We build inspection, dispensing and soldering machines for circuit boards, and buy motion units on yearly framework orders.
Our next machine needs a two-axis linear motor XY stage that carries the tool over the work.

1. Travel: 450 mm on the lower axis and 330 mm on the upper, both horizontal and square to each other.
2. Payload: 10 kg, with its centre of mass up to 50 mm in front of a vertical tool face. Our tool plates have two rows of three M5 screws, rows 146 mm apart, pitch 65 mm, and two 5 mm dowels set diagonally, 32.5 mm either side of the middle.
3. Speed 3 m/s on both axes. With full payload: 25 m/s² peak, 8 m/s² rms all shift.
4. Return to a point within 5 µm.
5. The stage stands on a strip of table 320 mm wide. Boards enter from one side, where no support may stand. The table has ten M6 screws from below, in two rows 152 mm apart at 120 mm pitch, and two 8 mm dowels 420 mm apart in one row.
6. Whole envelope in motion: 900 mm along the lower axis, 800 mm across, 350 mm high.
7. At most 50 kg. Two people carry it in, assembled, and nothing may slide meanwhile.
8. When the guard door opens, both axes stop from full speed within 0.2 s.
9. Indoors, up to 40 °C, light dust. Our cabinet holds the drives (220 V) and the 24 V supply; our cables plug in at the stage.
10. Bring a 6 mm air hose and a 4 mm cable to the tool.
11. Position sensors can be changed without taking the guides apart.
12. 200 stages a year, at €5,500 each without drives.

The maker is a machine shop that works aluminium and sheet metal. It takes nothing longer than 800 mm on its machines, and has €15,000 for tooling.

---

**What the lower axis has to push**

The lower axis, X, carries the whole upper one, Y. My mass estimate is 5.8 kg for the X carriage with its coil, 5.5 kg for the joint between the modules, 9 kg for Y's fixed parts and 3.7 kg for Y's carriage. With 10 kg of tool, X moves 34 kg and Y moves 13.7 kg.

- X: 34 × 25 = 850 N peak, and 34 × 8 = 272 N rms.
- Y: 13.7 × 25 = 343 N peak, and 110 N rms.

**Why the upper module stands on edge**

| Option | At the brief's limits | Verdict |
|---|---|---|
| Y carried at both ends | Stiffest, but the second guide stands where boards enter | Out |
| Y lying flat on the X carriage | Its tool face looks up; a vertical tool needs an angle piece that both axes must move | Loses |
| Y on edge against an upright | The tool face is vertical as built; the outer end hangs free | Chosen |
| Ironless motors | No magnetic pull, but magnets are needed on both sides of the coil | Lose on price |
| Iron-core motors | One row of magnets; the guides carry the pull | Chosen |
| Bases milled from solid | X starts as a 17.6 kg block (180 × 50 × 725) and ends near 7.5 kg | Lose on price |
| Extruded bases | One die each, then only seats, scale groove and holes | Chosen |

**Two motor sizes, no gearing**

The X coil gives 382 N continuous and 1,050 N peak. The Y coil gives 196 and 526 N. Y's coil would not do on X: 526 / 34 = 15 m/s². Each coil hangs under its carriage, 0.8 mm above the magnets.

X's magnets pull its coil down with 2.2 kN. The base floor between the rail ledges is 12.2 mm thick and spans 80 mm. Over the coil's 176 mm length it bends about 0.008 mm, so the gap holds.

X reaches 3 m/s in 3² / (2 × 31) = 145 mm and Y in 117 mm. Both can speed up and brake within their travel.

**Rails for a load that hangs to one side**

Each axis has two size 15 rails, 122 mm apart on X and 96 mm on Y, with two blocks on each rail. X's worst block, with Y right out and X at 25 m/s², carries about:

- magnet pull, 2,200 / 4 = 550 N, and weight, 84 N
- sideways tilt, 73 N·m / (2 × 0.122 m) = 300 N
- pitch, 148 N·m / (4 × 0.042 m) = 880 N
- yaw, 187 N·m / (4 × 0.042 m) = 1,110 N

That is 2.9 kN with Y at rest. Y braking at 25 m/s² in the same moment adds about 0.6 kN (343 / 4 + 48 / 0.244 + 54 / 0.168). At a load factor of 2, the least for speeds above 2 m/s, and with ratings based on 50 km, a long block of 16.9 kN lasts 50 × (16.9 / 5.8)³ ≈ 1,240 km if every stroke is run at 2.9 kN. A standard block of 11.4 kN would last under 400 km. X gets long blocks and Y, more lightly loaded, standard ones.

The left rail bears on a milled shoulder. The right one has 1 mm of room on each side and is set parallel to it, so two fixed edges never fight.

**Base, carriage and cover**

X's length is 450 of travel, 160 of carriage, two 20 mm bumpers and 37.5 mm of overrun at each end: 725 mm, inside the shop's 800. The extrusion brings the channel, ledges and side slots for sensor nuts. Only the rail and magnet seats, the scale groove and the holes are cut.

The cover is fixed to the end plates, and the carriage reaches round it with an ear on each side. Its lips hang in grooves in the carriage.

**Joining two modules square**

A 10 mm adapter plate lies on X's ears. On it stands an upright, 332 × 60 × 156 mm. Three pockets bring it from 8.4 to about 4.0 kg, and the Y module closes their open side. A round and a diamond pin set each joint.

Braking can throw the Y module forward, off the upright. Measured from Y's inner end, 25 × (13.7 × 0.446 + 9 × 0.281) = 216 N·m. Two M6 screws near the upright's outer end, 299 mm from that point, would take about 360 N each even if they worked alone.

**Reading position near the tool**

A magnetic scale lies flush in a side wall of each base, facing a 1 µm read head; it costs less than glass and stands dust. X's scale is on the side toward the tool. Even so, the tool gets 287 mm beyond it, and the blocks are 84 mm apart: 1 µm of sideways difference between front and rear blocks becomes 3.4 µm at the tool.

A shim sets the head's gap. The head's lead crosses the carriage in a narrow groove, so it is pushed through bare and its plug is soldered on afterwards. A head can then be changed with the carriage in place.

**Five cables round a tight bend**

The cables lie 10.5 mm inside the X chain's outer radius of 46.1 mm, so they bend at 35.6 mm. At 7.5 diameters, none may be thicker than 35.6 / 7.5 = 4.75 mm. The motor cables are 4.7 mm and the others 4.3 to 4.5 mm, all thin-walled and ordered to that limit. Two outer lanes stay free for the tool's cable and hose. The chain cables end in five plugs on the X tray; the X sensors end in a splitter on the base.

**Stopping without a brake**

Both axes are horizontal, so nothing falls when power goes. The drives brake at peak thrust: 3 / 31 = 0.10 s on X, and less on Y. They must also limit speed to what the remaining travel can stop.

Limit sensors trip 35 mm (X) and 17 mm (Y) before the bumpers, enough for about 1.5 and 1.1 m/s at peak thrust. The bumpers take, by estimate, 0.6 and 0.8 m/s with full payload. If a drive loses its position at 3 m/s, √(3² − 2 × 31 × 0.035) = 2.6 m/s is left on X, so the end stops still need shock absorbers or a safe speed limit near them.

**Made pieces at 200 a year**

| Pieces | Material | Process, and what it asks |
|---|---|---|
| Bases | Aluminium 6063-T6 | Extruded; constant section, 0.8 to 1.5 mm left on the seats |
| Covers | Aluminium 6063-T6 | Extruded, drilled in a jig, powder coated |
| End plates, carriages | Aluminium 6061-T6 | Milled from block |
| Adapter plate, upright | Aluminium 6061-T6 | Milled; the upright's front and foot, and the adapter's four dowel holes, each in one set-up |
| Head brackets, transit locks | Aluminium 6061-T6 | Milled; both seats in one set-up |
| Chain brackets, trays, arm cheeks, gusset | Steel S355, 1.9 mm | Laser-cut, bent where needed, powder coated; the Y arm is welded |
| Clamp plate | Steel S355, 3.04 mm | Laser-cut, tapped, zinc plated |
| Sensor mounts | Aluminium 6063-T6 | Sawn from stock angle |
| Vane blocks | Aluminium 6061-T6 | Sawn from square bar |
| Carrying bars | Aluminium 6061-T6 | Sawn from flat bar, drilled, long edges rounded |
| Vanes, shims, lead retainers | Stainless 304 | Laser-cut, tumbled |

Rails, blocks, magnets, coils, encoders, sensors, chains, cables and connectors are bought.

**Assembling against the magnets**

1. Fit the rails and blocks, then all magnet segments but the first.
2. Set the carriage, with its coil, on the blocks over the bare floor, where nothing pulls on it. Roll it over the magnets, tighten the blocks and fit the first segment.
3. Fit the scale, end plates, sensors and read head.
4. Lay the Y cables through the X carriage before its cover closes. Then fit the X chain with its tray and bracket.
5. Pin the upright and adapter together, then to X, with the upright's front set square to X's travel by gauge before the screws are tightened. Add the Y module, its cover, chain and arm.
6. For carrying, one transit lock ties each carriage to its base, and each carrying bar is turned end for end on its two screw holes, so that it stands out 100 mm toward the tool. In use both locks are screwed to the upright's back, and the bars lie across the X end plates.

**Check against the brief**

- Travel: met by the slides, 450 × 330 mm, with 455 and 336 between limits, but not by a low tool (see the end). Squareness isn't shown: the pins' play allows 330 × (0.03 / 187 + 0.03 / 198) = 0.1 mm, so Y must be set by gauge, to a tolerance asked of the buyer.
- Payload: met on thrust; guide life is open. Tool face: met, two rows of three M5, 146 mm apart at 65 mm pitch, with both dowel holes. Table: the ten M6 threads fit, 152 × 120 mm; the 8 mm dowel holes, 420 mm apart, are both round, and one must become a slot.
- Acceleration: met on thrust, 31 m/s² on X and 38 on Y at peak; 11 and 14 rms.
- 3 m/s: to be tested, since 220 V may not give peak thrust at top speed.
- 5 µm: to be tested, at Y's outer end. Each kelvin of warming moves the tool 377 × 0.023 = 8.7 µm from X's middle, so a correction for heat has to be worked out first.
- Strip and open side: met in width, 287 mm with the read head's bracket, and Y's outer end hangs free. But the chain side reaches 184 mm from the middle of the screw rows, 24 mm too far if they lie mid-strip; the buyer has to say where they lie.
- Envelope: met, about 808 × 701 × 311 mm without the tool. The X chain's loop passes the rear end plate by up to 31 mm, and the tool face passes the front one by up to 4.5 mm.
- Mass: met by estimate, 45 kg. Transit locks hold both slides. The X hand slots alone would not do: the centre of mass lies about 60 mm to one side of their middle, a slot reaches only 75 / 2 = 37.5 mm, and the stage would roll in the carriers' hands. So each X end plate has a carrying bar that, turned out, gives a second grip from 90 to 190 mm. Each end weighs 45 × 9.81 / 2 = 221 N. With one hand in the middle of the slot and one at 140 mm, the bar takes 221 × 60 / 140 = 95 N and the slot 126 N, so the centre of mass lies between the hands, though about 50 mm above them. Carrying has yet to be tested.
- 0.2 s stop: to be tested with the drives.
- 40 °C and dust: to be tested. Y's upper side slot is 13 mm wide and faces up; only the blocks' wipers guard the rails there.
- Plug-in supply: met, except that the earth conductor goes to a screwed lug. Question to the buyer: may this one stay screwed, so that nobody pulls the protective earth off by hand?
- Hose and cable to the tool: not met. Both chains have a free lane for each, but the model has neither the hose nor the cable. Before release, both must be laid through to the Y carriage, at some cost; their way through the X carriage's 26 mm window, beside the three Y cables, has to be worked out. The hose's maker must confirm the 35.6 mm bend, and a trial must show that the hose does not kink under the adapter plate, where the middle of its lane runs 5 mm beside the X carriage that it has to turn into.
- Sensor change: met, all unscrew from outside the guides; a new read head's plug is soldered on.
- Price and tooling: not costed; both must be, against €5,500 and €15,000, before release. Extruded bases and covers (four dies), single-sided magnets and magnetic scales serve them.

Weak spots that stay open: X's blocks wear soonest if hard moves are made with Y right out; their life must be worked out from the buyer's distance per shift. The slim cables are a special order, and their maker must confirm the flex rating. A 160 mm wide tool that hangs lower than the X module clears it only over the outer 207 mm of Y's travel. Y would have to sit 123 mm further out, and the envelope has 99 to spare: can the work lie higher, or the envelope grow?

design.py (build123d, millimetres) builds the pieces and their assembly, and ends with product, the parts list, where each made piece names the folder of its shop programs. Its other words: bodies: what moves as one, the first standing still; joins: how the copies of a body hold; joints: a tree, each at 0 in the pose drawn; stops: copies that meet at the end of a range; cables: drawn only; order: each copy with the way it comes from, and how far; show: about six seconds of the product at work; stands: false if it is held, hung or bolted down; mounted: what a wall, door or bench holds; slings: cloth or cord fast to two bodies; yearly: how many are made in a year; spec: the ratings, loads, sizes and flows of such a product; drives: what moves each axis; tools: tool points with their payload. Part 1 of 3:

FILE: design.py
"""Two-axis linear motor stage: the X module lies on the machine, the Y module stands on edge on its carriage."""

import math
from collections import namedtuple

from build123d import *


# Metric screws: pitch, tap drill, clearance hole, cap head's diameter, its key, counterbore
Thread = namedtuple("Thread", "pitch core clear head key bore")
M = {3: Thread(0.5, 2.5, 3.4, 5.5, 2.5, 6), 4: Thread(0.7, 3.3, 4.5, 7, 3, 7.5), 5: Thread(0.8, 4.2, 5.5, 8.5, 4, 9.5), 6: Thread(1, 5, 6.6, 10, 5, 11)}
WASHER = {3: (6.2, 0.8), 5: (9.2, 1.2)}  # DIN 127 B: outside diameter, thickness
SUNK_HEAD = 2.24  # ISO 10642: head diameter over thread
LEAD_IN, PILOT_PAST = 0.4, 0.5  # a reamed hole's chamfer, and how much deeper its drill goes
DOWEL_D, DOWEL_L, DOWEL_VENT = 5, 18, 4.5  # ISO 2338; the hole that vents a blind seat
DOWEL_OUT, FOOT_DOWEL_OUT, DOWEL_SPARE = 9, 8, 0.5  # how far the pins stand out, those in the upright's foot, and the room past their ends
DOWEL_TIGHT, DOWEL_FREE = 4.98, 5.03  # each dowel is pressed into one piece and slides in the other
DIAMOND_LAND = 1  # the second pin of each joint is relieved to two lands, across the line of the pins

# A module is drawn with x across it (the chain on the -x side), y along it from its middle, and z up from its underside.


class X:
    """The lower module."""

    name = "X"
    width, length = 180, 725  # of the base
    stroke, at = 450, 4  # the working stroke, which ends short of the limit sensors; the carriage's place as drawn
    wall_top, wall, wall_foot = 50, 7.5, 7.5  # wall_foot: the wall's whole thickness at the side slot
    slot_z, recess = 32, (10, 22.5)
    void = (44, 68, 4, 14)  # under each ledge: x from, to, z from, to
    rail_x, ledge, rail_l, rail_holes = 61, 30, 708, 11
    block_l, block_steel = 76.2, 61  # the long type
    nose = 10  # the carriage's ends reach past the coil, and land on the end plates first
    track_w, segments = 75, 3
    coil_l, coil_w, coil_h, coil_top = 176, 74, 36, 58
    coil_rows, coil_holes, coil_screw_l, block_screw_l = 40, 5, 20, 16
    ear_in, ear_under, ear_top, ear_rows = 80, 56, 100, 175
    neck_top, deck_top = 76.5, 86
    lead_z = 62  # where the motor lead leaves the ear
    cover_half, cover_lip, cover_edge, crease, crown, cover_seat, cover_screws = 77, 78.5, 91.3, 56, 97, 89, 124
    plate_under, shoulder, plate_step = 1.5, 71, 75
    dome, dome_foot_r = ((1.5, 21), (30, 23.5), (97, 12.5)), 6  # height and thickness at three places
    grip_z = 31  # middle of the hand slot
    big_screws, small_screws = (6, 55.5, 22.5, 11), (4, 75, 7.5, 7.5)  # in the end plate: thread, x, z, counterbore
    bumper, bumper_l = (68, 67), 20
    mount_x, mount_y, mount_hole = 76, (-300, -180, -60, 60, 180, 300), (7, 12, 8)  # hole, counterbore, its depth
    under_y, under_thread = (-240, -120, 0, 120, 240), 15  # M6 from below: the closed stage is bolted down by these
    dowels, dowel_d, ear_dowel_d = ((76, -210), (76, 210)), 8, DOWEL_TIGHT
    vane_y = -17  # from the carriage's middle
    sensor_mounts, sensors = (-250.5, 249.5), (-267, -234, 233)  # limit, home, limit
    lock_side, lock_z, parked = 1, 75, 40  # the transit lock's side, its screw in the ear, and where it holds the carriage
    bracket_y, bracket_w, bracket_screws, bracket_screw_z = -1, 82, 60, 79
    chain_r, chain_bend, chain_fixed, chain_moving = 46.1, 242, -27, -24  # outer radius; the bend's centre and the two tips along the axis
    chain_clamps, chain_slants, chain_open = (10, 69), (45, 72), (45, 102)  # fixed end, moving end
    pair_x, pair_y = (-166.5, -136.5), -1  # where the motor's and the encoder's plugs meet their sockets, in the product's frame
    rated, peak, pull = 382, 1050, 2200  # thrust, and the magnets' pull on the coil


class Y:
    """The upper module."""

    name = "Y"
    width, length = 152, 562
    stroke, at = 330, 161
    wall_top, wall, wall_foot = 48, 4, 8
    slot_z, recess = 18, (4, 11)
    void = None
    rail_x, ledge, rail_l, rail_holes = 48, 15, 550, 9
    block_l, block_steel = 61.4, 39.4
    nose = 0
    track_w, segments = 60, 2
    coil_l, coil_w, coil_h, coil_top = 130, 60, 30, 51
    coil_rows, coil_holes, coil_screw_l, block_screw_l = 30, 4, 12, 12
    ear_in, ear_under, ear_top, ear_rows = 65, 50, 82, 146
    neck_top, deck_top = 59, 65
    lead_z = 53.5
    cover_half, cover_lip, cover_edge, crease, crown, cover_seat, cover_screws = 62, 61, 69, 43.5, 74, 66.5, 98
    plate_under, shoulder, plate_step = 0.5, 54, 58
    dome, dome_foot_r = ((0.5, 21.5), (22, 23.5), (74, 13.5)), 4
    grip_z = 23.5
    big_screws, small_screws = (5, 47.5, 9, 9.5), (3, 59, 5.5, 6)
    bumper, bumper_l = (40, 56), 16
    mount_x, mount_y, mount_hole = 61.5, (-227, -65, 65, 227), (5.5, 10, 5)
    under_y, under_thread = (18,), 12  # M6 from behind, at the upright's end
    dowels, dowel_d, ear_dowel_d = ((61.5, -175), (61.5, -43)), DOWEL_FREE, DOWEL_D
    vane_y = 0
    sensor_mounts, sensors = (174,), (157.5, 190.5)  # home, limit
    lock_side, lock_z, parked = -1, 66, -150
    bracket_y, bracket_w, bracket_screws, bracket_screw_z = -48, 64, 48, 73
    chain_r, chain_bend, chain_fixed, chain_moving = 56, 378, 150, 295
    chain_clamps, chain_slants, chain_open = (175, 348), (35, 45), (35, 62)
    pair_x, pair_y = (300.5, 316), -6  # the plugs pass behind the sensor mount as the bumpers give
    rated, peak, pull = 196, 526, 1100


AXES = (X, Y)

# Profile rail and guide block, size 15
RAIL_W, RAIL_H, RAIL_WAIST, RAIL_PITCH, RAIL_SINK = 15, 15, 11, 60, 5.3
BLOCK_W, BLOCK_TOP, BLOCK_GAP, BLOCK_HOLES, BLOCK_THREAD = 34, 28, 4.3, 26, 5
BLOCK_Y = 42  # from the carriage's middle

# Linear motor
SEGMENT_L, TRACK_STEEL, MAGNET_H, POLE_PITCH, TRACK_EDGE, TRACK_PITCH = 240, 6, 3, 20, 10, 80
AIR_GAP, COIL_PITCH, COIL_THREAD = 0.8, 28, 5.5

# Base
SLOT_MOUTH, SLOT_LIP, SLOT_W, SLOT_DEPTH = 3.4, 1.8, 5.8, 5.5  # takes DIN 562 M3 square nuts
NUT_W, NUT_H = 5.5, 1.8
RECESS_DEPTH, RAIL_SHOULDER, SEAT_PLAY, FLOOR_STEP = 0.8, 1.5, 1, 0.8
FLUTES, FLUTE_PITCH, FLUTE_W, FLUTE_DEPTH, FLUTE_BELOW = 4, 1.8, 1, 0.4, 6  # a band of fine ribs under each wall's top
EARTH_Y, EARTH_Z = 42, 16.5
LUG_W, LUG_T, LUG_HOLE, LUG_REACH, LUG_TUBE, LUG_BORE, LUG_BARREL = 8.5, 1.7, 5.3, 15.75, 4.8, 3.1, 7  # the earth lug

# Carriage
CARRIAGE_L, EAR_OVER, NECK_W, BLOCK_SHOULDER = 160, 5, 8, 2
EAR_PITCH, EAR_DOWEL = 65, 32.5
NOSE_W, NOSE_R = 76, 9
LEAD_GROOVE, LEAD_GROOVE_R = (-76.5, -60.5), 4  # across the underside: y from, to
MOTOR_LEAD_Y, THERMISTOR_LEAD_Y, HEAD_LEAD_Y = -72.5, -67.5, -63.4  # side by side in the groove
NOTCH_DEPTH, FAR_NOTCH, HEAD_NOTCH_TO = 15, (28, 50), -47  # under the ears
CROSS_Y, CROSS_W, CROSS_Z, CROSS_H, CROSS_R = 9, 26, 71, 18, 3.3  # the Y cables' way across the X carriage; their plugs pass it
EAR_END_HOLE = (88, 73)

# Cover and end plate
COVER_T, COVER_OVER, COVER_SCREW_IN, COVER_SLOPE, CREASE_H, CREASE_W, COVER_LAND, COVER_LAND_T = 2.5, 10.5, 5, 5, 1, 1.4, 16, 3.2
COVER_PLAY = 0.2
GRIP_W, GRIP_H, GRIP_R, GRIP_FLOOR = 75, 24, 5, 4
PLATE_EDGE_R, PLATE_STEP_W, PLATE_SCREW_SEAT, NOTCH_W, NOTCH_L = 3, 5, 8, 6.5, 5
DOME_PAST = 0.1  # the dome runs out past the outline
BUMPER_D, BUMPER_STUD = 12, 8

# Adapter plate and upright, in the product's frame
ADAPTER_T, ADAPTER_RIGHT, ADAPTER_SINK = 10, 228, 5.4
UPRIGHT_LEFT, UPRIGHT_RIGHT, UPRIGHT_FRONT, UPRIGHT_T, UPRIGHT_H = -90, 242, -42, 60, 156
UPRIGHT_RIB, UPRIGHT_BACK, POCKET_H, POCKET_R = 8, 8, 102, 10
UPRIGHT_SCREW_X, UPRIGHT_SCREW_EDGE, UPRIGHT_DOWEL_X = (-62, 4, 70, 136, 202), 10, (-29, 169)
TOP_SLOT_Y, TOP_SLOT_MOUTH, TOP_SLOT_LIP, TOP_SLOT_W, TOP_SLOT_DEPTH = 9, 5, 2, 10, 9
GROOVE_Z, GROOVE_W, GROOVE_DEPTH = 155, 10, 5
PASS_X, PASS_Y, PASS_BEHIND, PASS_SINK = 121, 70, 100, 5.6  # the Y cables go down behind the adapter, to a strain relief under it
REAR_SCREW_SINK = 30
Y_MIDDLE_X, Y_MIDDLE_Z = 212, 190

# Encoder, on the side away from the chain; its heights count from HEAD_OVER above the wall's top
SCALE_W, SCALE_T, SCALE_PLAY, SCALE_BELOW, SCALE_SPARE = 8, 1.7, 0.2, 8.5, 40
HEAD_Y, HEAD_OVER, HEAD_L, HEAD_T, HEAD_H, HEAD_GAP, HEAD_SCREWS, HEAD_SCREW_BELOW = -25, 2, 36, 9, 13, 0.5, 22, 4
HEAD_THREAD, HEAD_BRACKET_T, HEAD_BRACKET_UP, HEAD_BRACKET_DOWN, HEAD_BRACKET_SCREW_UP = 7, 8, 14, 9, 9
HEAD_SHIM, SHIM_H = 0.46, 6.5  # sets the head's gap: picked from 0.3 to 0.76 at assembly

# Limit and home sensors; each limit trips about 3 past the working stroke, and stays tripped to the end plate
SENSOR_OUT, SENSOR_W, SENSOR_L, SENSOR_BASE, SENSOR_H, SENSOR_FORK, SENSOR_PRONG, SENSOR_HOLES = 18, 14, 22, 5, 19, 5, 7, 15
SENSOR_PITCH, MOUNT_L, MOUNT_W, MOUNT_H, MOUNT_T, MOUNT_BELOW, MOUNT_SCREWS = 33, 60, 25, 12, 3, 6.5, 7  # a key reaches the mount's screws between the sensors
THIN, VANE_L, VANE_DIP = 1.52, 45, 9  # stainless sheet; the blade's length, and how far it reaches into the fork
VANE_BAR, VANE_BLOCK_L, VANE_SCREWS = 12, 24, 14
REFLEX_X, REFLEX_Z, REFLEX_L, REFLEX_H, REFLEX_T, REFLEX_HOLES = -36, 246, 31, 20, 10.8, 25.4  # the inner Y limit, behind the upright, looks up at the chain's arm
RETAINER_FROM, RETAINER_TO, RETAINER_H, RETAINER_SCREWS = -77, -47.5, 12, (-57.3, -51.3)

# Transit locks: each ties an ear to its base for carrying, and is stowed behind the upright
LOCK_Y, LOCK_SPAN, LOCK_W, LOCK_T, LOCK_END, LOCK_SCREWS = 50, 58.5, 30, 5, 8, 18
LOCK_STOW_X, LOCK_STOW_Z = (50, 95), 147

# Carrying bars: each lies across an X end plate, and is turned end for end to stand out as a grip
BAR_L, BAR_W, BAR_T, BAR_R, BAR_SCREWS, BAR_SINK = 170, 20, 10, 2, (30, 75), 5.4
BAR_SEAT, BAR_Z, BAR_PLAY = 18, 57, 0.2  # the seat's distance from the plate's inner face, its middle's height, and its room

# Chains, their brackets and trays
SHEET, SHEET_R, SHEET_CORNER = 1.9, 3, 2  # thickness, inside radius of the bends, corners
CHAIN_W, CHAIN_H, CHAIN_WALL, CHAIN_SCREWS = 55, 21, 2.5, 30
X_CHAIN_SCREW_Y, X_CHAIN_MIDDLE_SCREW_Y = -9, -0.5  # at the moving end
DIVIDER_X, DIVIDER_T = -1.2, 1.5  # between power and signals
X_CHAIN_X, Y_CHAIN_Y = -151.5, 65
X_BRACKET_OUT, X_BRACKET_FOOT, X_BRACKET_SLOT, LIP_H = -184, 72.5, 3, 13
X_TRAY_Y, X_TRAY_W, X_TRAY_LEG, X_TRAY_SCREWS, X_TRAY_SCREW_Z = -15.5, 61, 37.5, 37, 25.5
ARM_UNDER, ARM_END, ARM_FLANGE, ARM_WEB, ARM_FOOT, ARM_FOOT_R, ARM_CHEEK, GUSSET = 300, 99, 11, 60, 80, 5, 12, 14
Y_TRAY_X, Y_TRAY_W, Y_TRAY_OUT, Y_TRAY_LEG, Y_TRAY_SCREW_X, Y_TRAY_SCREW_Z = 274, 252, 98, 26, (159, 192, 225), 171  # under the whole lower run
CLAMP_W, CLAMP_L, CLAMP_H, CLAMP_THREAD, LANE_H = 49, 14, 13.5, 4.2, 8  # the lanes lie on the chains' neutral line
CLAMP_PLATE_T, CLAMP_PLATE_FROM = 3.04, -15  # in the X chain's moving end

# Cables, and their lanes across the chains; the two outer lanes are left for the tool's cable and hose
POWER_D, PIGTAIL_D, ENCODER_D, SIGNAL_D, SENSOR_D, TOOL_D, HOSE_D = 4.7, 6.5, 4.5, 4.3, 2.4, 4.7, 6
BEND, FLEX = 3, 7.5  # the tightest fixed bend, and the tightest that a chain may give a cable, in diameters
CORES = {"motor": "4 x 0.5 mm2, screened, 600 V", "encoder": "4 x 2 x 0.14 mm2, screened, 30 V", "sensors": "6 x 0.14 mm2, 30 V"}  # of the chains' cables
LANES = {"tool cable": (-21, TOOL_D), "X motor": (-13.7, POWER_D), "Y motor": (-5.9, POWER_D),
         "Y sensors": (2.4, SIGNAL_D), "Y encoder": (8, ENCODER_D), "X encoder": (14.2, ENCODER_D), "tool hose": (20.7, HOSE_D)}
CROSS_LANES = {"Y motor": (0, -154), "Y sensors": (13, -149), "Y encoder": (18.5, -143.5)}  # y in the X carriage's way; x where the cable turns into the chain
FAN_OUT = {"X encoder": 1.5, "Y encoder": 5, "Y sensors": 8.5}  # on the X tray, the signal cables turn aside one after the other
PASS_DROP = 32  # room for a bend, above the strain relief and below the Y tray

# Moulded circular connectors: M12 to IEC 61076-2-111, M8 to IEC 61076-2-104 and M5 to IEC 61076-2-105
Connector = namedtuple("Connector", "d length nut tail tail_d thread pitch reach")
M12, M8, M5 = Connector(15, 43, 15, 10, 9, 12, 1, 9), Connector(10, 34, 11, 7, 7.5, 8, 1, 7), Connector(6.5, 22, 7, 5, 3.6, 5, 0.5, 4)
M8_WIRED = Connector(12.5, 36, 11, 9, 9, 8, 1, 7)  # soldered by hand to the read head's lead and the thermistor's; its tail is a shrink boot over both
CLIP_L, CLIP_WALL, CLIP_BARB, CLIP_SEAT, CLIP_AXIS, CLIP_BEHIND = 9, 1, 0.4, 4.2, 11.7, 6
TRAY_CLIP_Y, TRAY_PLUG_Y = -41, -66  # the chain's cables end in plugs on the X tray
TRAY_PLUGS = {"X motor": (-19, M12), "Y motor": (-1.5, M12), "X encoder": (38.5, M8), "Y encoder": (26, M8), "Y sensors": (13.5, M8)}
SPLITTER_L, SPLITTER_W, SPLITTER_T, SPLITTER_SEAT, SPLITTER_SCREWS, SPLITTER_TRUNK, SPLITTER_WAYS = 40, 28, 12, 9, 20, 8, (-1.5, -9.5)
X_SPLITTER_Y, Y_SPLITTER_X, Y_SPLITTER_Z = 160, 190, 216
LEAD_CLIP_L, LEAD_CLIP_H, LEAD_CLIP_X, LEAD_CLIP_Y, LEAD_CLIP_Z = 12, 6, (20, 105, 300), -10, 222

# Sizes that follow
UP, DOWN, LEFT, RIGHT, FRONT, BACK = (0, 0, 1), (0, 0, -1), (-1, 0, 0), (1, 0, 0), (0, -1, 0), (0, 1, 0)
SIDES = (-1, 1)
ON_FLOOR, HANGING = (Align.CENTER, Align.CENTER, Align.MIN), (Align.CENTER, Align.CENTER, Align.MAX)
X.place = Location()
Y.place = Plane((Y_MIDDLE_X, UPRIGHT_FRONT, Y_MIDDLE_Z), x_dir=DOWN, z_dir=FRONT).location
for m in AXES:
    m.half, m.ear_out = m.width / 2, m.width / 2 + EAR_OVER
    m.slider = m.place * Pos(0, m.at, 0)
    m.block_top = m.ledge + BLOCK_TOP
    m.floor = m.coil_top - m.coil_h - AIR_GAP - MAGNET_H - TRACK_STEEL
    m.channel = m.track_w / 2 + 2.5
    m.shelf = m.slot_z - MOUNT_BELOW + MOUNT_T
    m.vane_tip = m.shelf + SENSOR_H - VANE_DIP
    m.head_z = m.wall_top + HEAD_OVER
    m.lead_groove_top = m.lead_z + PIGTAIL_D / 2 + 0.25
    m.overrun = (m.length - CARRIAGE_L) / 2 - m.bumper_l  # from the middle to a bumper
ADAPTER_TOP = X.ear_top + ADAPTER_T
UPRIGHT_REAR, UPRIGHT_TOP = UPRIGHT_FRONT + UPRIGHT_T, ADAPTER_TOP + UPRIGHT_H
POCKET_W = (UPRIGHT_RIGHT - UPRIGHT_LEFT - 4 * UPRIGHT_RIB) / 3
POCKET_X = [UPRIGHT_LEFT + UPRIGHT_RIB + POCKET_W / 2 + k * (POCKET_W + UPRIGHT_RIB) for k in range(3)]
X_BRACKET_TOP = 2 * SHEET + 2 * X.chain_r
Y_TRAY_TOP = ARM_UNDER - 2 * Y.chain_r
X.chain = Pos(X_CHAIN_X, 0, SHEET)
Y.chain = Pos(0, Y_CHAIN_Y, Y_TRAY_TOP) * Rot(0, 0, -90)
X.clips_under, Y.clips_under = X_BRACKET_TOP - SHEET - CHAIN_WALL - CLAMP_PLATE_T, ARM_UNDER  # the faces that carry the plug pairs


# ---------------------------------------------------------------- sketches and holes

def outline(corners, mirrored=False):
    """A polygon of (u, v) or (u, v, radius); mirrored: the corners give its right half."""
    if mirrored:
        corners = [*corners, *[(-c[0], *c[1:]) for c in reversed(corners)]]
    with BuildSketch() as sketch:
        Polygon(*[c[:2] for c in corners], align=None)
        for u, v, r in (c for c in corners if len(c) == 3):
            fillet(sketch.vertices().sort_by_distance((u, v, 0))[0], r)
    return sketch.sketch


def bent(line, t=SHEET, r=SHEET_R):
    """The section of a bent strip round its middle line; t: its thickness, r: the inside radius."""
    with BuildSketch() as sketch:
        with BuildLine():
            FilletPolyline(*line, radius=r + t / 2)
        trace(line_width=t)
    return sketch.sketch


def row(pitch, count=2, middle=0):
    return [middle + (k - (count - 1) / 2) * pitch for k in range(count)]


def seen(place, x, y, z):
    """A point of a placed piece in the product's frame."""
    return tuple(round(v, 3) for v in (place * Pos(x, y, z)).position)


def facing(normal, points):
    return [Plane(p, z_dir=normal).location for p in points]


# A set of like holes. kind: "drill", "flat" (a counterbore), "tap", "ream" or "sink"; normal: out of the face; through: it breaks out at that depth
Holes = namedtuple("Holes", "name kind d depth normal points through", defaults=[False])


def pilot(h):
    """The drill that goes before a reamer."""
    return round(h.d - 0.2, 1)


def cut_holes(table):
    for h in table:
        with Locations(*facing(h.normal, h.points)):
            if h.kind == "sink":
                with Locations((0, 0, -h.d / 2)):
                    Cone(0, h.d / 2 + 1, h.d / 2 + 1, align=ON_FLOOR, mode=Mode.SUBTRACT)
                continue
            Cylinder(h.d / 2, h.depth, align=HANGING, mode=Mode.SUBTRACT)
            if h.kind == "tap" and not h.through:
                Cylinder(M[h.d].core / 2, h.depth + 2 * M[h.d].pitch, align=HANGING, mode=Mode.SUBTRACT)
            if h.kind == "ream":
                Cone(h.d / 2, h.d / 2 + LEAD_IN, LEAD_IN, align=HANGING, mode=Mode.SUBTRACT)
            if h.kind == "ream" and not h.through:
                Cylinder(pilot(h) / 2, h.depth + PILOT_PAST, align=HANGING, mode=Mode.SUBTRACT)


def sunk_holes(name, depth, normal, points):
    """Through holes for countersunk M3 screws."""
    return [Holes(name, "drill", M[3].clear, depth, normal, points, True), Holes(name + ", countersinks", "sink", 3 * SUNK_HEAD, 0, normal, points)]


def at_height(spots, z):
    return [(x, y, z) for x, y in spots]


def round_corners(part, points, r):
    return fillet([part.edges().sort_by(lambda e: (e.center() - Vector(p)).length)[0] for p in points], r)


# ---------------------------------------------------------------- hole patterns

def rail_spots(m):
    return [(s * m.rail_x, y) for s in SIDES for y in row(RAIL_PITCH, m.rail_holes)]


def segment_spots(m):
    return [(s * (m.track_w - TRACK_EDGE) / 2, y) for s in SIDES for y in row(TRACK_PITCH, SEGMENT_L // TRACK_PITCH)]


def track_spots(m):
    return [(x, y + middle) for middle in row(SEGMENT_L, m.segments) for x, y in segment_spots(m)]


def block_middles(m):
    return [(s * m.rail_x, t * BLOCK_Y) for s in SIDES for t in SIDES]


def block_spots(m):
    return [(x + u, y + v) for x, y in block_middles(m) for u in row(BLOCK_HOLES) for v in row(BLOCK_HOLES)]


def coil_spots(m):
    return [(x, y) for x in row(m.coil_rows) for y in row(COIL_PITCH, m.coil_holes)]


def coil_screw_spots(m):
    """The X coil's middle holes lie under the Y cables' way, and stay empty."""
    return [(x, y) for x, y in coil_spots(m) if y]


def under_spots(m):
    return [(s * m.mount_x, y) for s in SIDES for y in m.under_y]


def ear_spots(m, along=(-1, 0, 1)):
    return [(x, k * EAR_PITCH) for x in row(m.ear_rows) for k in along]


def ear_dowel_spots(m):
    return [(s * m.ear_rows / 2, s * EAR_DOWEL) for s in SIDES]


def cover_spots(m):
    """x, and the height at which the head lies flush."""
    side = m.cover_edge + (m.cover_half - m.cover_screws / 2 - 1.5 * SUNK_HEAD) * math.tan(math.radians(COVER_SLOPE))
    return [(-m.cover_screws / 2, side), (0, m.crown - 0.05), (m.cover_screws / 2, side)]


def upright_spots():
    return [(x, y) for x in UPRIGHT_SCREW_X for y in (UPRIGHT_FRONT + UPRIGHT_SCREW_EDGE, UPRIGHT_REAR - UPRIGHT_SCREW_EDGE)]


def upright_dowel_spots():
    return [(x, UPRIGHT_FRONT + UPRIGHT_T / 2) for x in UPRIGHT_DOWEL_X]


def y_mount_spots():
    """The Y base's holes that lie over the upright."""
    return [(s * Y.mount_x, y) for s in SIDES for y in Y.mount_y if Y_MIDDLE_X + y < UPRIGHT_RIGHT]


def clamp_spots(m, moving):
    """A strain relief's screws, across and along the chain."""
    return [(x, m.chain_clamps[moving]) for x in row(CHAIN_SCREWS)]


def chain_spots(m, moving):
    """The screws of one chain end: they go into its strain relief, or into the clamp plate."""
    if m is X and moving:
        return [*[(x, X_CHAIN_SCREW_Y) for x in row(CHAIN_SCREWS)], (0, X_CHAIN_MIDDLE_SCREW_Y)]
    return clamp_spots(m, moving)


def chain_screw_points(m, moving):
    """Their heads, on the outside of tray or bracket, in the product's frame."""
    return [seen(m.chain, x, y, 2 * m.chain_r + SHEET if moving else -SHEET) for x, y in chain_spots(m, moving)]


def pair_clip_points(m):
    """Over the motor's socket and the encoder's, in the product's frame."""
    return [(x, m.pair_y + CLIP_BEHIND, m.clips_under) for x in m.pair_x]


def tray_clip_points():
    return [seen(X.chain, x, TRAY_CLIP_Y, 0) for x, _ in TRAY_PLUGS.values()]


# ---------------------------------------------------------------- base

def base_section(m):
    slot, (low, high), raw = m.half - SLOT_LIP, m.recess, m.ledge + RAIL_SHOULDER
    side = [(m.half, 0, 1), (m.half, low), (m.half - RECESS_DEPTH, low + RECESS_DEPTH), (m.half - RECESS_DEPTH, high - RECESS_DEPTH), (m.half, high),
            (m.half, m.slot_z - SLOT_MOUTH / 2), (slot, m.slot_z - SLOT_MOUTH / 2), (slot, m.slot_z - SLOT_W / 2), (m.half - SLOT_DEPTH, m.slot_z - SLOT_W / 2),
            (m.half - SLOT_DEPTH, m.slot_z + SLOT_W / 2), (slot, m.slot_z + SLOT_W / 2), (slot, m.slot_z + SLOT_MOUTH / 2), (m.half, m.slot_z + SLOT_MOUTH / 2),
            *[corner for z in row(FLUTE_PITCH, FLUTES, m.wall_top - FLUTE_BELOW) for corner in ((m.half, z - FLUTE_W / 2), (m.half - FLUTE_DEPTH, z), (m.half, z + FLUTE_W / 2))],
            (m.half, m.wall_top, 1.5), (m.half - m.wall, m.wall_top, 1)]
    if m.wall_foot > m.wall:
        side += [(m.half - m.wall, m.slot_z + 10), (m.half - m.wall_foot, m.slot_z + 6)]
    with BuildSketch() as section:
        add(outline([*side, (m.half - m.wall_foot, raw), (m.channel, raw, 1), (m.channel, m.floor + FLOOR_STEP, 1)], mirrored=True))
        if m.void:
            x0, x1, z0, z1 = m.void
            with Locations(*[(s * (x0 + x1) / 2, (z0 + z1) / 2) for s in SIDES]):
                RectangleRounded(x1 - x0, z1 - z0, 3, mode=Mode.SUBTRACT)
    return section.sketch


def base_seats(m):
    """Milled along the whole length: x from, x to, height. The left rail bears on its inner shoulder; the right one has room to be set parallel to it."""
    inner, outer = m.rail_x - RAIL_W / 2, m.rail_x + RAIL_W / 2 + SEAT_PLAY
    return [(-(m.track_w + SEAT_PLAY) / 2, (m.track_w + SEAT_PLAY) / 2, m.floor), (inner - SEAT_PLAY, outer, m.ledge), (-outer, -inner, m.ledge)]


def base_holes(m):
    hole, bore, sunk = m.mount_hole
    raw = m.ledge + RAIL_SHOULDER
    mounts = at_height([(s * m.mount_x, y) for s in SIDES for y in m.mount_y], raw)
    table = [Holes("rail screws", "tap", 4, 9, UP, at_height(rail_spots(m), m.ledge)),
             Holes("track screws", "tap", 4, 7.5, UP, at_height(track_spots(m), m.floor)),
             Holes("mounting holes", "drill", hole, raw, UP, mounts, True),
             Holes("mounting counterbores", "flat", bore, sunk, UP, mounts),
             Holes("screws from below", "tap", 6, m.under_thread, DOWN, at_height(under_spots(m), 0)),
             Holes("dowel holes", "ream", m.dowel_d, DOWEL_OUT + DOWEL_SPARE, DOWN, at_height(m.dowels, 0)),
             Holes("transit lock", "tap", 4, 10.5, (m.lock_side, 0, 0),
                   [(m.lock_side * (m.half - RECESS_DEPTH), y, m.lock_z - LOCK_SPAN) for y in row(LOCK_SCREWS, 2, m.parked + LOCK_Y)])]
    for end, normal in zip(SIDES, (FRONT, BACK)):
        table += [Holes("end plate screws", "tap", d, 14, normal, [(s * x, end * m.length / 2, z) for s in SIDES]) for d, x, z, _ in (m.big_screws, m.small_screws)]
    if m is X:
        table += [Holes("earth screw", "tap", 5, 10.5, LEFT, [(RECESS_DEPTH - m.half, EARTH_Y, EARTH_Z)]),
                  Holes("tray screws", "tap", 4, 9.5, LEFT, [(-m.half, y, z) for _, y, z in x_tray_holes()[0].points])]
    return table


def make_base(m):
    with BuildPart() as base:
        extrude(Plane.XZ * base_section(m), m.length / 2, both=True)
        for x0, x1, z in base_seats(m):
            with Locations(((x0 + x1) / 2, 0, z)):
                Box(x1 - x0, m.length, RAIL_SHOULDER, align=ON_FLOOR, mode=Mode.SUBTRACT)
        with Locations((m.half, 0, m.head_z - SCALE_BELOW)):  # the scale lies flush in this groove
            Box(2 * SCALE_T, m.length, SCALE_W + SCALE_PLAY, mode=Mode.SUBTRACT)
        cut_holes(base_holes(m))
    return base.part


def make_x_base():
    return make_base(X)


def make_y_base():
    return make_base(Y)


# ---------------------------------------------------------------- cover

def arch(m, under):
    """The cover's outer shape, filled down to the height under."""
    band = m.cover_edge + (m.cover_half - m.crease) * math.tan(math.radians(COVER_SLOPE))
    x, z = m.crease - CREASE_W, band + CREASE_H
    with BuildSketch() as sketch:
        with BuildLine():
            Polyline((x, z), (m.crease, band), (m.cover_half, m.cover_edge), (m.cover_half, under), (-m.cover_half, under), (-m.cover_half, m.cover_edge), (-m.crease, band), (-x, z))
            ThreePointArc((-x, z), (0, m.crown), (x, z))
        make_face()
        for u, v, r in ((m.cover_half, m.cover_edge, 3), (m.crease, band, 2.5)):
            fillet([sketch.vertices().sort_by_distance((s * u, v, 0))[0] for s in SIDES], r)
    return sketch.sketch


def cover_section(m):
    x, lip = m.crease - 2 * CREASE_W, m.cover_half - COVER_T
    z = m.cover_seat + COVER_T
    with BuildSketch() as section:
        add(arch(m, m.cover_lip))
        with BuildSketch(mode=Mode.SUBTRACT):
            with BuildLine():
                Polyline((x, z), (m.crease, m.cover_seat), (lip, m.cover_seat), (lip, m.cover_lip), (-lip, m.cover_lip), (-lip, m.cover_seat), (-m.crease, m.cover_seat), (-x, z))
                ThreePointArc((-x, z), (0, m.crown - COVER_T), (x, z))
            make_face()
        with Locations((0, m.crown - COVER_LAND_T)):  # a flat land under the middle screws
            Rectangle(COVER_LAND, COVER_LAND_T - 1, align=(Align.CENTER, Align.MIN))
    return section.sketch


def cover_length(m):
    return m.length + 2 * (COVER_OVER - COVER_PLAY)


def cover_holes(m):
    points = [(x, y, z) for y in row(m.length + 2 * COVER_SCREW_IN) for x, z in cover_spots(m)]
    return sunk_holes("screw holes", 4, UP, points)


def make_cover(m):
    with BuildPart() as cover:
        extrude(Plane.XZ * cover_section(m), cover_length(m) / 2, both=True)
        cut_holes(cover_holes(m))
    return cover.part


def make_x_cover():
    return make_cover(X)


def make_y_cover():
    return make_cover(Y)


# ---------------------------------------------------------------- end plate: its inner face lies on y = 0, its dome looks to -y

def plate_outline(m):
    step = m.cover_half + PLATE_STEP_W
    with BuildSketch() as sketch:
        add(outline([(m.half, m.plate_under, 4), (m.half, m.shoulder, 3), (step, m.shoulder, 2.5), (step, m.plate_step, 1.4), (m.cover_half, m.plate_step, 2.5), (m.cover_half, m.plate_step + 3)], mirrored=True))
        add(arch(m, m.plate_step + 3))
    return sketch.sketch


def plate_cover_room(m):
    """What is taken from the inner face for the cover's end."""
    core, land, far = m.cover_half - COVER_T - 0.5, m.crown - COVER_LAND_T, m.half + 10
    return outline([(COVER_LAND / 2 - 1, land, 1), (COVER_LAND / 2 - 1, m.cover_seat, 2.5), (core, m.cover_seat, 1.5), (core, m.plate_step, 2.5), (far, m.plate_step), (far, m.crown + 15)], mirrored=True)


def plate_side(m):
    """The plate seen from its side: y and z."""
    (z0, t0), (z1, t1), (z2, t2) = m.dome
    z0 -= DOME_PAST
    with BuildSketch() as sketch:
        with BuildLine():
            ThreePointArc((-t0, z0), (-t1, z1), (-t2, z2))
            Polyline((-t2, z2), (-t2 + 0.5, z2 + 1.5), (0, z2 + 1.5), (0, z0), (-t0, z0))
        make_face()
        fillet(sketch.vertices().sort_by_distance((-t0, z0, 0))[0], m.dome_foot_r)
    return sketch.sketch


def plate_holes(m):
    thick = m.dome[1][1] + 0.5
    table = []
    for d, x, z, bore in (m.big_screws, m.small_screws):
        points = [(s * x, -thick, z) for s in SIDES]
        table += [Holes("screw holes", "drill", M[d].clear, thick, FRONT, points, True), Holes("counterbores", "flat", bore, thick - PLATE_SCREW_SEAT, FRONT, points)]
    seats = [(x, -COVER_SCREW_IN, m.cover_seat if x else m.crown - COVER_LAND_T) for x, _ in cover_spots(m)]
    if m is X:  # on both sides, so that one plate serves either end
        table.append(Holes("carrying bar screws", "tap", 5, 13, FRONT, [(s * x, -BAR_SEAT, BAR_Z) for s in SIDES for x in BAR_SCREWS]))
    return table + [Holes("bumper studs", "tap", 4, BUMPER_STUD + 1.5, BACK, [(s * m.bumper[0], 0, m.bumper[1]) for s in SIDES]),
                    Holes("cover screws", "tap", 3, 8.5, UP, seats)]


def make_end_plate(m):
    with BuildPart() as plate:
        extrude(Plane.YZ * plate_side(m), m.half + DOME_PAST, both=True)
        fillet([e for e in plate.edges() if abs(e.center().X) > m.half - 1 and e.center().Y < -1 and e.center().Z < m.crown], PLATE_EDGE_R)
        extrude(Plane.XZ * plate_outline(m), 30, dir=FRONT, mode=Mode.INTERSECT)
        extrude(Plane.XZ * plate_cover_room(m), COVER_OVER, dir=FRONT, mode=Mode.SUBTRACT)
        with BuildSketch(Plane.XZ.offset(GRIP_FLOOR)):  # hand slot
            with Locations((0, m.grip_z)):
                RectangleRounded(GRIP_W, GRIP_H, GRIP_R)
        extrude(amount=30, mode=Mode.SUBTRACT)
        with BuildSketch(Plane.XZ):  # the way in for slot nuts
            with Locations(*[(s * m.half, m.slot_z) for s in SIDES]):
                RectangleRounded(2 * SLOT_DEPTH, NOTCH_W, 2.5)
        extrude(amount=NOTCH_L, mode=Mode.SUBTRACT)
        if m is X:  # flat seat for the carrying bar
            with Locations((0, -BAR_SEAT, BAR_Z)):
                Box(2 * m.width, BAR_T, BAR_W + BAR_PLAY, align=(Align.CENTER, Align.MAX, Align.CENTER), mode=Mode.SUBTRACT)
        cut_holes(plate_holes(m))
    return plate.part


def make_x_end_plate():
    return make_end_plate(X)


def make_y_end_plate():
    return make_end_plate(Y)


# ---------------------------------------------------------------- carriage

def carriage_under(m):
    """The underside in steps: x from, x to, height. The left blocks bear on their shoulder; the right ones float until they are tightened on the rail."""
    outer = m.rail_x + BLOCK_W / 2
    steps = [(-outer, outer + 0.5, m.block_top)]
    if m.coil_top > m.block_top:
        rib = outer + 4
        steps += [(-(m.coil_w + 1) / 2, (m.coil_w + 1) / 2, m.coil_top), (rib, m.ear_out, m.ear_under), (-m.ear_out, -rib, m.ear_under)]
    return steps


def carriage_over(m):
    """The top in steps: the deck under the cover, and a groove for each of the cover's lips."""
    return [(-m.ear_in, m.ear_in, m.deck_top), (m.ear_in - NECK_W, m.ear_in, m.neck_top), (-m.ear_in, NECK_W - m.ear_in, m.neck_top)]


def carriage_outline(m):
    half, side = CARRIAGE_L / 2, [(m.ear_out, CARRIAGE_L / 2)]
    if m.nose:
        side += [(NOSE_W / 2, half, NOSE_R), (NOSE_W / 2, half + m.nose)]
    return outline([*[(x, -y, *r) for x, y, *r in reversed(side)], *side], mirrored=True)


def lead_notches(m):
    """Under the ears, x from, x to, y from, y to: the read head's lead turns into the groove by the first; the others serve a coil or head whose lead leaves rearward."""
    inner, outer, (front, rear) = m.ear_out - NOTCH_DEPTH, m.ear_out + 10, LEAD_GROOVE
    return [(inner, outer, front, HEAD_NOTCH_TO), (inner, outer, *FAR_NOTCH), (-outer, -inner, -rear, -front)]


def block_screw_seat(m):
    return m.block_top - BLOCK_THREAD + 0.6 + m.block_screw_l


def coil_screw_seat(m):
    return m.coil_top - COIL_THREAD + 0.6 + m.coil_screw_l


def carriage_holes(m):
    table = []
    for name, d, spots, seat, under in (("block", 4, block_spots(m), block_screw_seat(m), m.block_top), ("coil", 5, coil_screw_spots(m), coil_screw_seat(m), m.coil_top)):
        table += [Holes(name + " screws", "drill", M[d].clear, m.deck_top - under, UP, at_height(spots, m.deck_top), True),
                  Holes(name + " counterbores", "flat", M[d].bore, m.deck_top - seat, UP, at_height(spots, m.deck_top))]
    side = lambda ys, z: [(-m.ear_out, y, z) for y in ys]
    table += [Holes("tool screws", "tap", 5, 13, UP, at_height(ear_spots(m), m.ear_top)),
              Holes("tool dowels", "ream", m.ear_dowel_d, DOWEL_L - DOWEL_OUT + DOWEL_SPARE, UP, at_height(ear_dowel_spots(m), m.ear_top)),
              Holes("chain bracket", "tap", 4, 10, LEFT, side(row(m.bracket_screws, 2, m.bracket_y), m.bracket_screw_z)),
              Holes("vane", "tap", 3, 8, LEFT, side(row(VANE_SCREWS, 2, m.vane_y), m.ear_under + VANE_BAR / 2)),
              Holes("lead retainer", "tap", 3, 6, LEFT, side(RETAINER_SCREWS, m.lead_z)),
              Holes("head bracket", "tap", 3, 9, RIGHT, [(m.ear_out, y, m.head_z + HEAD_BRACKET_SCREW_UP) for y in row(HEAD_SCREWS, 2, HEAD_Y)]),
              Holes("transit lock", "tap", 4, 8.5, (m.lock_side, 0, 0), [(m.lock_side * m.ear_out, LOCK_Y, m.lock_z)])]
    if m is X:
        x, z = EAR_END_HOLE
        table += [Holes("accessory screws", "tap", 4, 5, normal, [(s * x, end * CARRIAGE_L / 2, z) for s in SIDES]) for end, normal in zip(SIDES, (FRONT, BACK))]
    return table


def make_carriage(m):
    bottom = m.block_top - BLOCK_SHOULDER
    with BuildPart() as carriage:
        extrude(Pos(0, 0, bottom) * carriage_outline(m), m.ear_top - bottom, dir=UP)
        for steps, align in ((carriage_under(m), HANGING), (carriage_over(m), ON_FLOOR)):
            for x0, x1, z in steps:
                with Locations(((x0 + x1) / 2, 0, z)):
                    Box(x1 - x0, CARRIAGE_L + 2 * m.nose, m.ear_top, align=align, mode=Mode.SUBTRACT)
        with BuildSketch(Plane.XY.offset(m.lead_groove_top)):
            with Locations((0, LEAD_GROOVE[0])):
                Rectangle(2 * m.ear_out, LEAD_GROOVE[1] - LEAD_GROOVE[0], align=(Align.CENTER, Align.MIN))
            for x0, x1, y0, y1 in lead_notches(m):
                with Locations((x0, y0)):
                    RectangleRounded(x1 - x0, y1 - y0, LEAD_GROOVE_R, align=Align.MIN)
        extrude(amount=bottom - m.lead_groove_top, mode=Mode.SUBTRACT)
        if m is X:  # the Y cables cross under the cover and leave through a window in each ear
            with BuildSketch(Plane.XY.offset(CROSS_Z - CROSS_H / 2)):
                with Locations((0, CROSS_Y)):
                    RectangleRounded(2 * m.ear_in, CROSS_W, 5)
            extrude(amount=m.ear_top, mode=Mode.SUBTRACT)
            with BuildSketch(Plane.YZ):
                with Locations((CROSS_Y, CROSS_Z)):
                    RectangleRounded(CROSS_W, CROSS_H, CROSS_R)
            extrude(amount=m.ear_out, both=True, mode=Mode.SUBTRACT)
        cut_holes(carriage_holes(m))
    return carriage.part


def make_x_carriage():
    return make_carriage(X)


def make_y_carriage():
    return make_carriage(Y)


# ---------------------------------------------------------------- adapter plate and upright

def adapter_screw_spots():
    return [(x, y + X.at) for x, y in ear_spots(X, SIDES)]


def adapter_dowel_spots():
    return [(x, y + X.at) for x, y in ear_dowel_spots(X)]


def adapter_holes():
    ears, upright = at_height(adapter_screw_spots(), ADAPTER_TOP), at_height(upright_spots(), ADAPTER_TOP)
    clamp = [(x, PASS_Y, ADAPTER_TOP) for x in row(CHAIN_SCREWS, 2, PASS_X)]
    return [Holes("strain relief", "drill", M[3].clear, ADAPTER_T, UP, clamp, True),
            Holes("strain relief's counterbores", "flat", M[3].bore, PASS_SINK, UP, clamp),
            Holes("screw holes", "drill", M[5].clear, ADAPTER_T, UP, ears + upright, True),
            Holes("ear counterbores", "flat", M[5].bore, ADAPTER_SINK, UP, ears),
            Holes("upright counterbores", "flat", M[5].bore, ADAPTER_SINK, DOWN, at_height(upright_spots(), X.ear_top)),
            Holes("ear dowels", "ream", DOWEL_FREE, ADAPTER_T, DOWN, at_height(adapter_dowel_spots(), X.ear_top), True),
            Holes("upright dowels", "ream", DOWEL_FREE, FOOT_DOWEL_OUT + DOWEL_SPARE, UP, at_height(upright_dowel_spots(), ADAPTER_TOP)),
            Holes("upright dowel vents", "drill", DOWEL_VENT, ADAPTER_T, UP, at_height(upright_dowel_spots(), ADAPTER_TOP), True)]


def make_adapter_plate():
    with BuildPart() as adapter:
        with BuildSketch(Plane.XY.offset(X.ear_top)):
            with Locations((-X.ear_out, X.at)):
                Rectangle(ADAPTER_RIGHT + X.ear_out, CARRIAGE_L, align=(Align.MIN, Align.CENTER))
        extrude(amount=ADAPTER_T)
        cut_holes(adapter_holes())
    return adapter.part


def rear_screw_points(y):
    """The two screws that draw the Y base onto the upright's end."""
    return [(x, y, z) for x, _, z in (seen(Y.place, u, v, 0) for u, v in under_spots(Y))]


def upright_holes():
    rear = lambda xs, z: [(x, UPRIGHT_REAR, z) for x in xs]
    return [Holes("Y base screws", "tap", 5, 12, FRONT, [seen(Y.place, u, v, 0) for u, v in y_mount_spots()]),
            Holes("Y base dowels", "ream", DOWEL_TIGHT, DOWEL_L - DOWEL_OUT + DOWEL_SPARE, FRONT, [seen(Y.place, u, v, 0) for u, v in Y.dowels]),
            Holes("adapter screws", "tap", 5, 13.5, DOWN, at_height(upright_spots(), ADAPTER_TOP)),
            Holes("adapter dowels", "ream", DOWEL_TIGHT, DOWEL_L - FOOT_DOWEL_OUT + DOWEL_SPARE, DOWN, at_height(upright_dowel_spots(), ADAPTER_TOP)),
            Holes("rear screws", "drill", M[6].clear, UPRIGHT_T - REAR_SCREW_SINK + 2, FRONT, rear_screw_points(UPRIGHT_FRONT)),
            Holes("rear counterbores", "flat", M[6].bore, REAR_SCREW_SINK, BACK, rear_screw_points(UPRIGHT_REAR)),
            Holes("tray screws", "tap", 4, UPRIGHT_BACK, BACK, rear(Y_TRAY_SCREW_X, Y_TRAY_SCREW_Z), True),
            Holes("transit locks", "tap", 4, UPRIGHT_BACK, BACK, [seen(at, u, v, 0) for at in lock_places() for u, v in lock_spots()], True),
            Holes("splitter screws", "tap", 3, UPRIGHT_BACK, BACK, rear(row(SPLITTER_SCREWS, 2, Y_SPLITTER_X), Y_SPLITTER_Z), True),
            Holes("reflex sensor", "tap", 3, 7, BACK, rear(row(REFLEX_HOLES, 2, REFLEX_X), REFLEX_Z))]

def make_upright():
    length, middle = UPRIGHT_RIGHT - UPRIGHT_LEFT, (UPRIGHT_LEFT + UPRIGHT_RIGHT) / 2
    with BuildPart() as upright:
        with Locations((middle, UPRIGHT_FRONT + UPRIGHT_T / 2, ADAPTER_TOP)):
            Box(length, UPRIGHT_T, UPRIGHT_H, align=ON_FLOOR)
        with BuildSketch(Plane.XZ.offset(-UPRIGHT_FRONT)):  # pockets, which the Y base closes
            with Locations(*[(x, Y_MIDDLE_Z) for x in POCKET_X]):
                RectangleRounded(POCKET_W, POCKET_H, POCKET_R)
        extrude(amount=UPRIGHT_BACK - UPRIGHT_T, mode=Mode.SUBTRACT)
        with Locations((middle, UPRIGHT_FRONT, GROOVE_Z)):  # cable groove
            Box(length, 2 * GROOVE_DEPTH, GROOVE_W, mode=Mode.SUBTRACT)
        with Locations((middle, UPRIGHT_FRONT + TOP_SLOT_Y, UPRIGHT_TOP)):  # T-slot for the user's clips
            Box(length, TOP_SLOT_MOUTH, TOP_SLOT_LIP, align=HANGING, mode=Mode.SUBTRACT)
            with Locations((0, 0, -TOP_SLOT_LIP)):
                Box(length, TOP_SLOT_W, TOP_SLOT_DEPTH - TOP_SLOT_LIP, align=HANGING, mode=Mode.SUBTRACT)
        cut_holes(upright_holes())
    return upright.part


# ---------------------------------------------------------------- chain brackets and trays: each a middle line in section, bent from one strip

def x_bracket_line():
    ear, out, top = -X.ear_out - SHEET / 2, X_BRACKET_OUT + SHEET / 2, X_BRACKET_TOP - SHEET / 2
    return [(ear, X_BRACKET_FOOT), (ear, top), (out, top), (out, X_BRACKET_TOP - LIP_H)]


def x_bracket_holes():
    return [Holes("ear screws", "drill", M[4].clear, SHEET, LEFT, [(-X.ear_out - SHEET, y, X.bracket_screw_z) for y in row(X.bracket_screws, 2, X.bracket_y)], True),
            *sunk_holes("chain screws", SHEET, UP, [(x, y - X.at, z) for x, y, z in chain_screw_points(X, True)])]


def make_x_chain_bracket():
    line = x_bracket_line()
    with BuildPart() as bracket:
        extrude(Plane.XZ.offset(-X.bracket_y) * bent(line), X.bracket_w / 2, both=True)
        round_corners(bracket, [(x, y, z) for x, z in (line[0], line[-1]) for y in row(X.bracket_w, 2, X.bracket_y)], SHEET_CORNER)
        with BuildSketch(Plane.YZ.offset(-X.ear_out)):  # slots set the chain's height
            with Locations(*[(y, z) for _, y, z in x_bracket_holes()[0].points]):
                SlotCenterToCenter(X_BRACKET_SLOT, M[4].clear, rotation=90)
        extrude(amount=-SHEET, mode=Mode.SUBTRACT)
        cut_holes(x_bracket_holes()[1:])
    return bracket.part


def x_tray_line():
    leg, out = -X.half - SHEET / 2, X_BRACKET_OUT + SHEET / 2
    return [(leg, X_TRAY_LEG), (leg, SHEET / 2), (out, SHEET / 2), (out, SHEET + LIP_H)]


def x_tray_holes():
    return [Holes("base screws", "drill", M[4].clear, SHEET, LEFT, [(-X.half - SHEET, y, X_TRAY_SCREW_Z) for y in row(X_TRAY_SCREWS, 2, X_TRAY_Y)], True),
            *sunk_holes("chain screws", SHEET, DOWN, chain_screw_points(X, False)),
            Holes("clip screws", "tap", 3, SHEET, UP, tray_clip_points(), True)]


def make_x_chain_tray():
    line = x_tray_line()
    with BuildPart() as tray:
        extrude(Plane.XZ.offset(-X_TRAY_Y) * bent(line), X_TRAY_W / 2, both=True)
        round_corners(tray, [(x, y, z) for x, z in (line[0], line[-1]) for y in row(X_TRAY_W, 2, X_TRAY_Y)], SHEET_CORNER)
        cut_holes(x_tray_holes())
    return tray.part


def y_tray_line():
    leg, top, out = UPRIGHT_REAR + SHEET / 2, Y_TRAY_TOP - SHEET / 2, Y_TRAY_OUT - SHEET / 2
    return [(leg, Y_TRAY_TOP - Y_TRAY_LEG), (leg, top), (out, top), (out, Y_TRAY_TOP + LIP_H)]


def y_tray_holes():
    return [Holes("upright screws", "drill", M[4].clear, SHEET, BACK, [(x, UPRIGHT_REAR + SHEET, Y_TRAY_SCREW_Z) for x in Y_TRAY_SCREW_X], True),
            Holes("chain screws", "drill", M[3].clear, SHEET, DOWN, chain_screw_points(Y, False), True)]


def make_y_chain_tray():
    line = y_tray_line()
    with BuildPart() as tray:
        extrude(Plane.YZ.offset(Y_TRAY_X) * bent(line), Y_TRAY_W / 2, both=True)
        round_corners(tray, [(x, y, z) for y, z in (line[0], line[-1]) for x in row(Y_TRAY_W, 2, Y_TRAY_X)], SHEET_CORNER)
        cut_holes(y_tray_holes())
    return tray.part


# The Y chain bracket is drawn in the product's frame: a foot on the upper ear, a web, and an arm over the upright, welded between two cheeks.
ARM_X, ARM_W = Y_MIDDLE_X + Y.at + Y.bracket_y, Y.bracket_w - 2 * SHEET
ARM_FOOT_Z, ARM_WEB_Y = Y_MIDDLE_Z + Y.ear_out, UPRIGHT_FRONT - ARM_WEB - SHEET / 2


def y_bracket_line():
    foot, top = ARM_FOOT_Z + SHEET / 2, ARM_UNDER + SHEET / 2
    return [(UPRIGHT_FRONT - ARM_FOOT, foot), (ARM_WEB_Y, foot), (ARM_WEB_Y, top), (ARM_END, top)]


def y_bracket_holes():
    return [Holes("ear screws", "drill", M[4].clear, SHEET, UP, [(x, UPRIGHT_FRONT - Y.bracket_screw_z, ARM_FOOT_Z + SHEET) for x in row(Y.bracket_screws, 2, ARM_X)], True),
            Holes("chain screws", "drill", M[3].clear, SHEET, UP, chain_screw_points(Y, True), True),
            Holes("clip screws", "tap", 3, SHEET, UP, [(x, y, z + SHEET) for x, y, z in pair_clip_points(Y)], True)]


def make_y_chain_bracket():
    line = y_bracket_line()
    with BuildPart() as bracket:
        extrude(Plane.YZ.offset(ARM_X) * bent(line), ARM_W / 2, both=True)
        round_corners(bracket, [(x, *line[0]) for x in row(ARM_W, 2, ARM_X)], ARM_FOOT_R)
        cut_holes(y_bracket_holes())
    return bracket.part


def cheek_outline():
    """The arm's flange, and a leg that stands on the ear behind the web: y and z."""
    front, rear, top = ARM_WEB_Y - SHEET / 2, ARM_WEB_Y + SHEET / 2 + ARM_CHEEK, ARM_UNDER + ARM_FLANGE
    return outline([(front, ARM_FOOT_Z), (rear, ARM_FOOT_Z), (rear, ARM_UNDER, SHEET_R), (ARM_END, ARM_UNDER), (ARM_END, top, 1), (front, top, 1)])


def make_arm_cheek():
    with BuildPart() as cheek:
        extrude(cheek_outline(), SHEET, dir=UP)
    return cheek.part


def gusset_outline():
    return outline([(SHEET_R, 0), (GUSSET, 0), (GUSSET, 1), (1, GUSSET), (0, GUSSET), (0, SHEET_R)])


def make_gusset():
    with BuildPart() as gusset:
        extrude(gusset_outline(), SHEET, dir=UP)
    return gusset.part


def clamp_plate_outline():
    """Across and along the X chain."""
    with BuildSketch() as sketch:
        with Locations((0, CLAMP_PLATE_FROM)):
            RectangleRounded(CLAMP_W, X.chain_clamps[1] + CLAMP_L / 2 - CLAMP_PLATE_FROM, SHEET_CORNER, align=(Align.CENTER, Align.MIN))
    return sketch.sketch


def clamp_plate_holes():
    clips = [(x - X_CHAIN_X, y) for x, y, _ in pair_clip_points(X)]
    return [*sunk_holes("strain relief", CLAMP_PLATE_T, UP, at_height(clamp_spots(X, True), CLAMP_PLATE_T)),
            Holes("chain and clip screws", "tap", 3, CLAMP_PLATE_T, UP, at_height(chain_spots(X, True) + clips, CLAMP_PLATE_T), True)]


def make_clamp_plate():
    """The nut plate of the X chain's moving end; it carries the plug clips, and the strain relief behind them"""
    with BuildPart() as plate:
        extrude(clamp_plate_outline(), CLAMP_PLATE_T, dir=UP)
        cut_holes(clamp_plate_holes())
    return plate.part


# ---------------------------------------------------------------- encoder and sensor fittings
# Those on an ear are drawn with the ear's side on x = 0, and stand out toward -x.

HEAD_BACK = EAR_OVER - HEAD_GAP - HEAD_T
HEAD_SEAT = HEAD_BACK - HEAD_SHIM


def head_screw_spots():
    """y and z: two into the ear, two into the read head."""
    return [(y, z) for z in (HEAD_BRACKET_SCREW_UP, -HEAD_SCREW_BELOW) for y in row(HEAD_SCREWS)]


def head_bracket_holes():
    """Countersunk, so that the Y bracket passes over the X cover."""
    return sunk_holes("screw holes", HEAD_BRACKET_T, LEFT, [(-HEAD_BRACKET_T, y, z) for y, z in head_screw_spots()])


def make_head_bracket():
    section = outline([(0, 0), (0, HEAD_BRACKET_UP), (-HEAD_BRACKET_T, HEAD_BRACKET_UP), (-HEAD_BRACKET_T, -HEAD_BRACKET_DOWN), (HEAD_SEAT, -HEAD_BRACKET_DOWN), (HEAD_SEAT, 0)])
    with BuildPart() as bracket:
        extrude(Plane.XZ * section, HEAD_L / 2, both=True)
        cut_holes(head_bracket_holes())
    return bracket.part


def shim_outline():
    with BuildSketch() as sketch:
        with Locations((0, -HEAD_SCREW_BELOW)):
            RectangleRounded(HEAD_L, SHIM_H, 1)
        with Locations(*head_screw_spots()[2:]):
            Circle(M[3].clear / 2, mode=Mode.SUBTRACT)
    return sketch.sketch


def make_head_shim():
    with BuildPart() as shim:
        extrude(shim_outline(), HEAD_SHIM, dir=UP)
    return shim.part


def vane_block_holes():
    return [Holes("screw holes", "drill", M[3].clear, VANE_BAR, LEFT, [(-VANE_BAR, y, VANE_BAR / 2) for y in row(VANE_SCREWS)], True)]


def make_vane_block():
    with BuildPart() as block:
        Box(VANE_BAR, VANE_BLOCK_L, VANE_BAR, align=(Align.MAX, Align.CENTER, Align.MIN))
        cut_holes(vane_block_holes())
    return block.part


def vane_outline(m):
    """The ear's underside lies on v = 0; the blade is at least as long as the way from a limit to the end plate."""
    tip = m.vane_tip - m.ear_under
    blade = tip + VANE_DIP + 2
    with BuildSketch() as sketch:
        add(outline([(VANE_L / 2, tip, 1.5), (VANE_L / 2, blade, 1.5), (VANE_BLOCK_L / 2, blade + 5, 2), (VANE_BLOCK_L / 2, VANE_BAR, 1.5)], mirrored=True))
        with Locations(*[(y, z) for _, y, z in vane_block_holes()[0].points]):
            Circle(M[3].clear / 2, mode=Mode.SUBTRACT)
    return sketch.sketch


def make_vane(m):
    with BuildPart() as vane:
        extrude(vane_outline(m), THIN, dir=UP)
    return vane.part


def make_x_vane():
    return make_vane(X)


def make_y_vane():
    return make_vane(Y)


def retainer_outline():
    """A fork that keeps the three leads in their groove; their middles lie on v = 0."""
    with BuildSketch() as sketch:
        with Locations(((RETAINER_FROM + RETAINER_TO) / 2, 0)):
            RectangleRounded(RETAINER_TO - RETAINER_FROM, RETAINER_H, 1)
        with Locations((RETAINER_FROM, 0)):
            for y, d in ((MOTOR_LEAD_Y, PIGTAIL_D), (HEAD_LEAD_Y, SIGNAL_D)):
                SlotCenterToCenter(2 * (y - RETAINER_FROM), d + 0.5, mode=Mode.SUBTRACT)
        with Locations(*[(y, 0) for y in RETAINER_SCREWS]):
            Circle(M[3].clear / 2, mode=Mode.SUBTRACT)
    return sketch.sketch


def make_lead_retainer():
    with BuildPart() as retainer:
        extrude(retainer_outline(), THIN, dir=UP)
    return retainer.part


def mount_holes():
    """The mount's corner lies on the y axis, against the base's side."""
    return [Holes("slot screws", "drill", M[3].clear, MOUNT_T, RIGHT, [(0, y, MOUNT_BELOW) for y in row(MOUNT_SCREWS)], True),
            Holes("sensor screws", "tap", 3, MOUNT_T, UP, [(-SENSOR_OUT, y, MOUNT_T) for middle in row(SENSOR_PITCH) for y in row(SENSOR_HOLES, 2, middle)], True)]
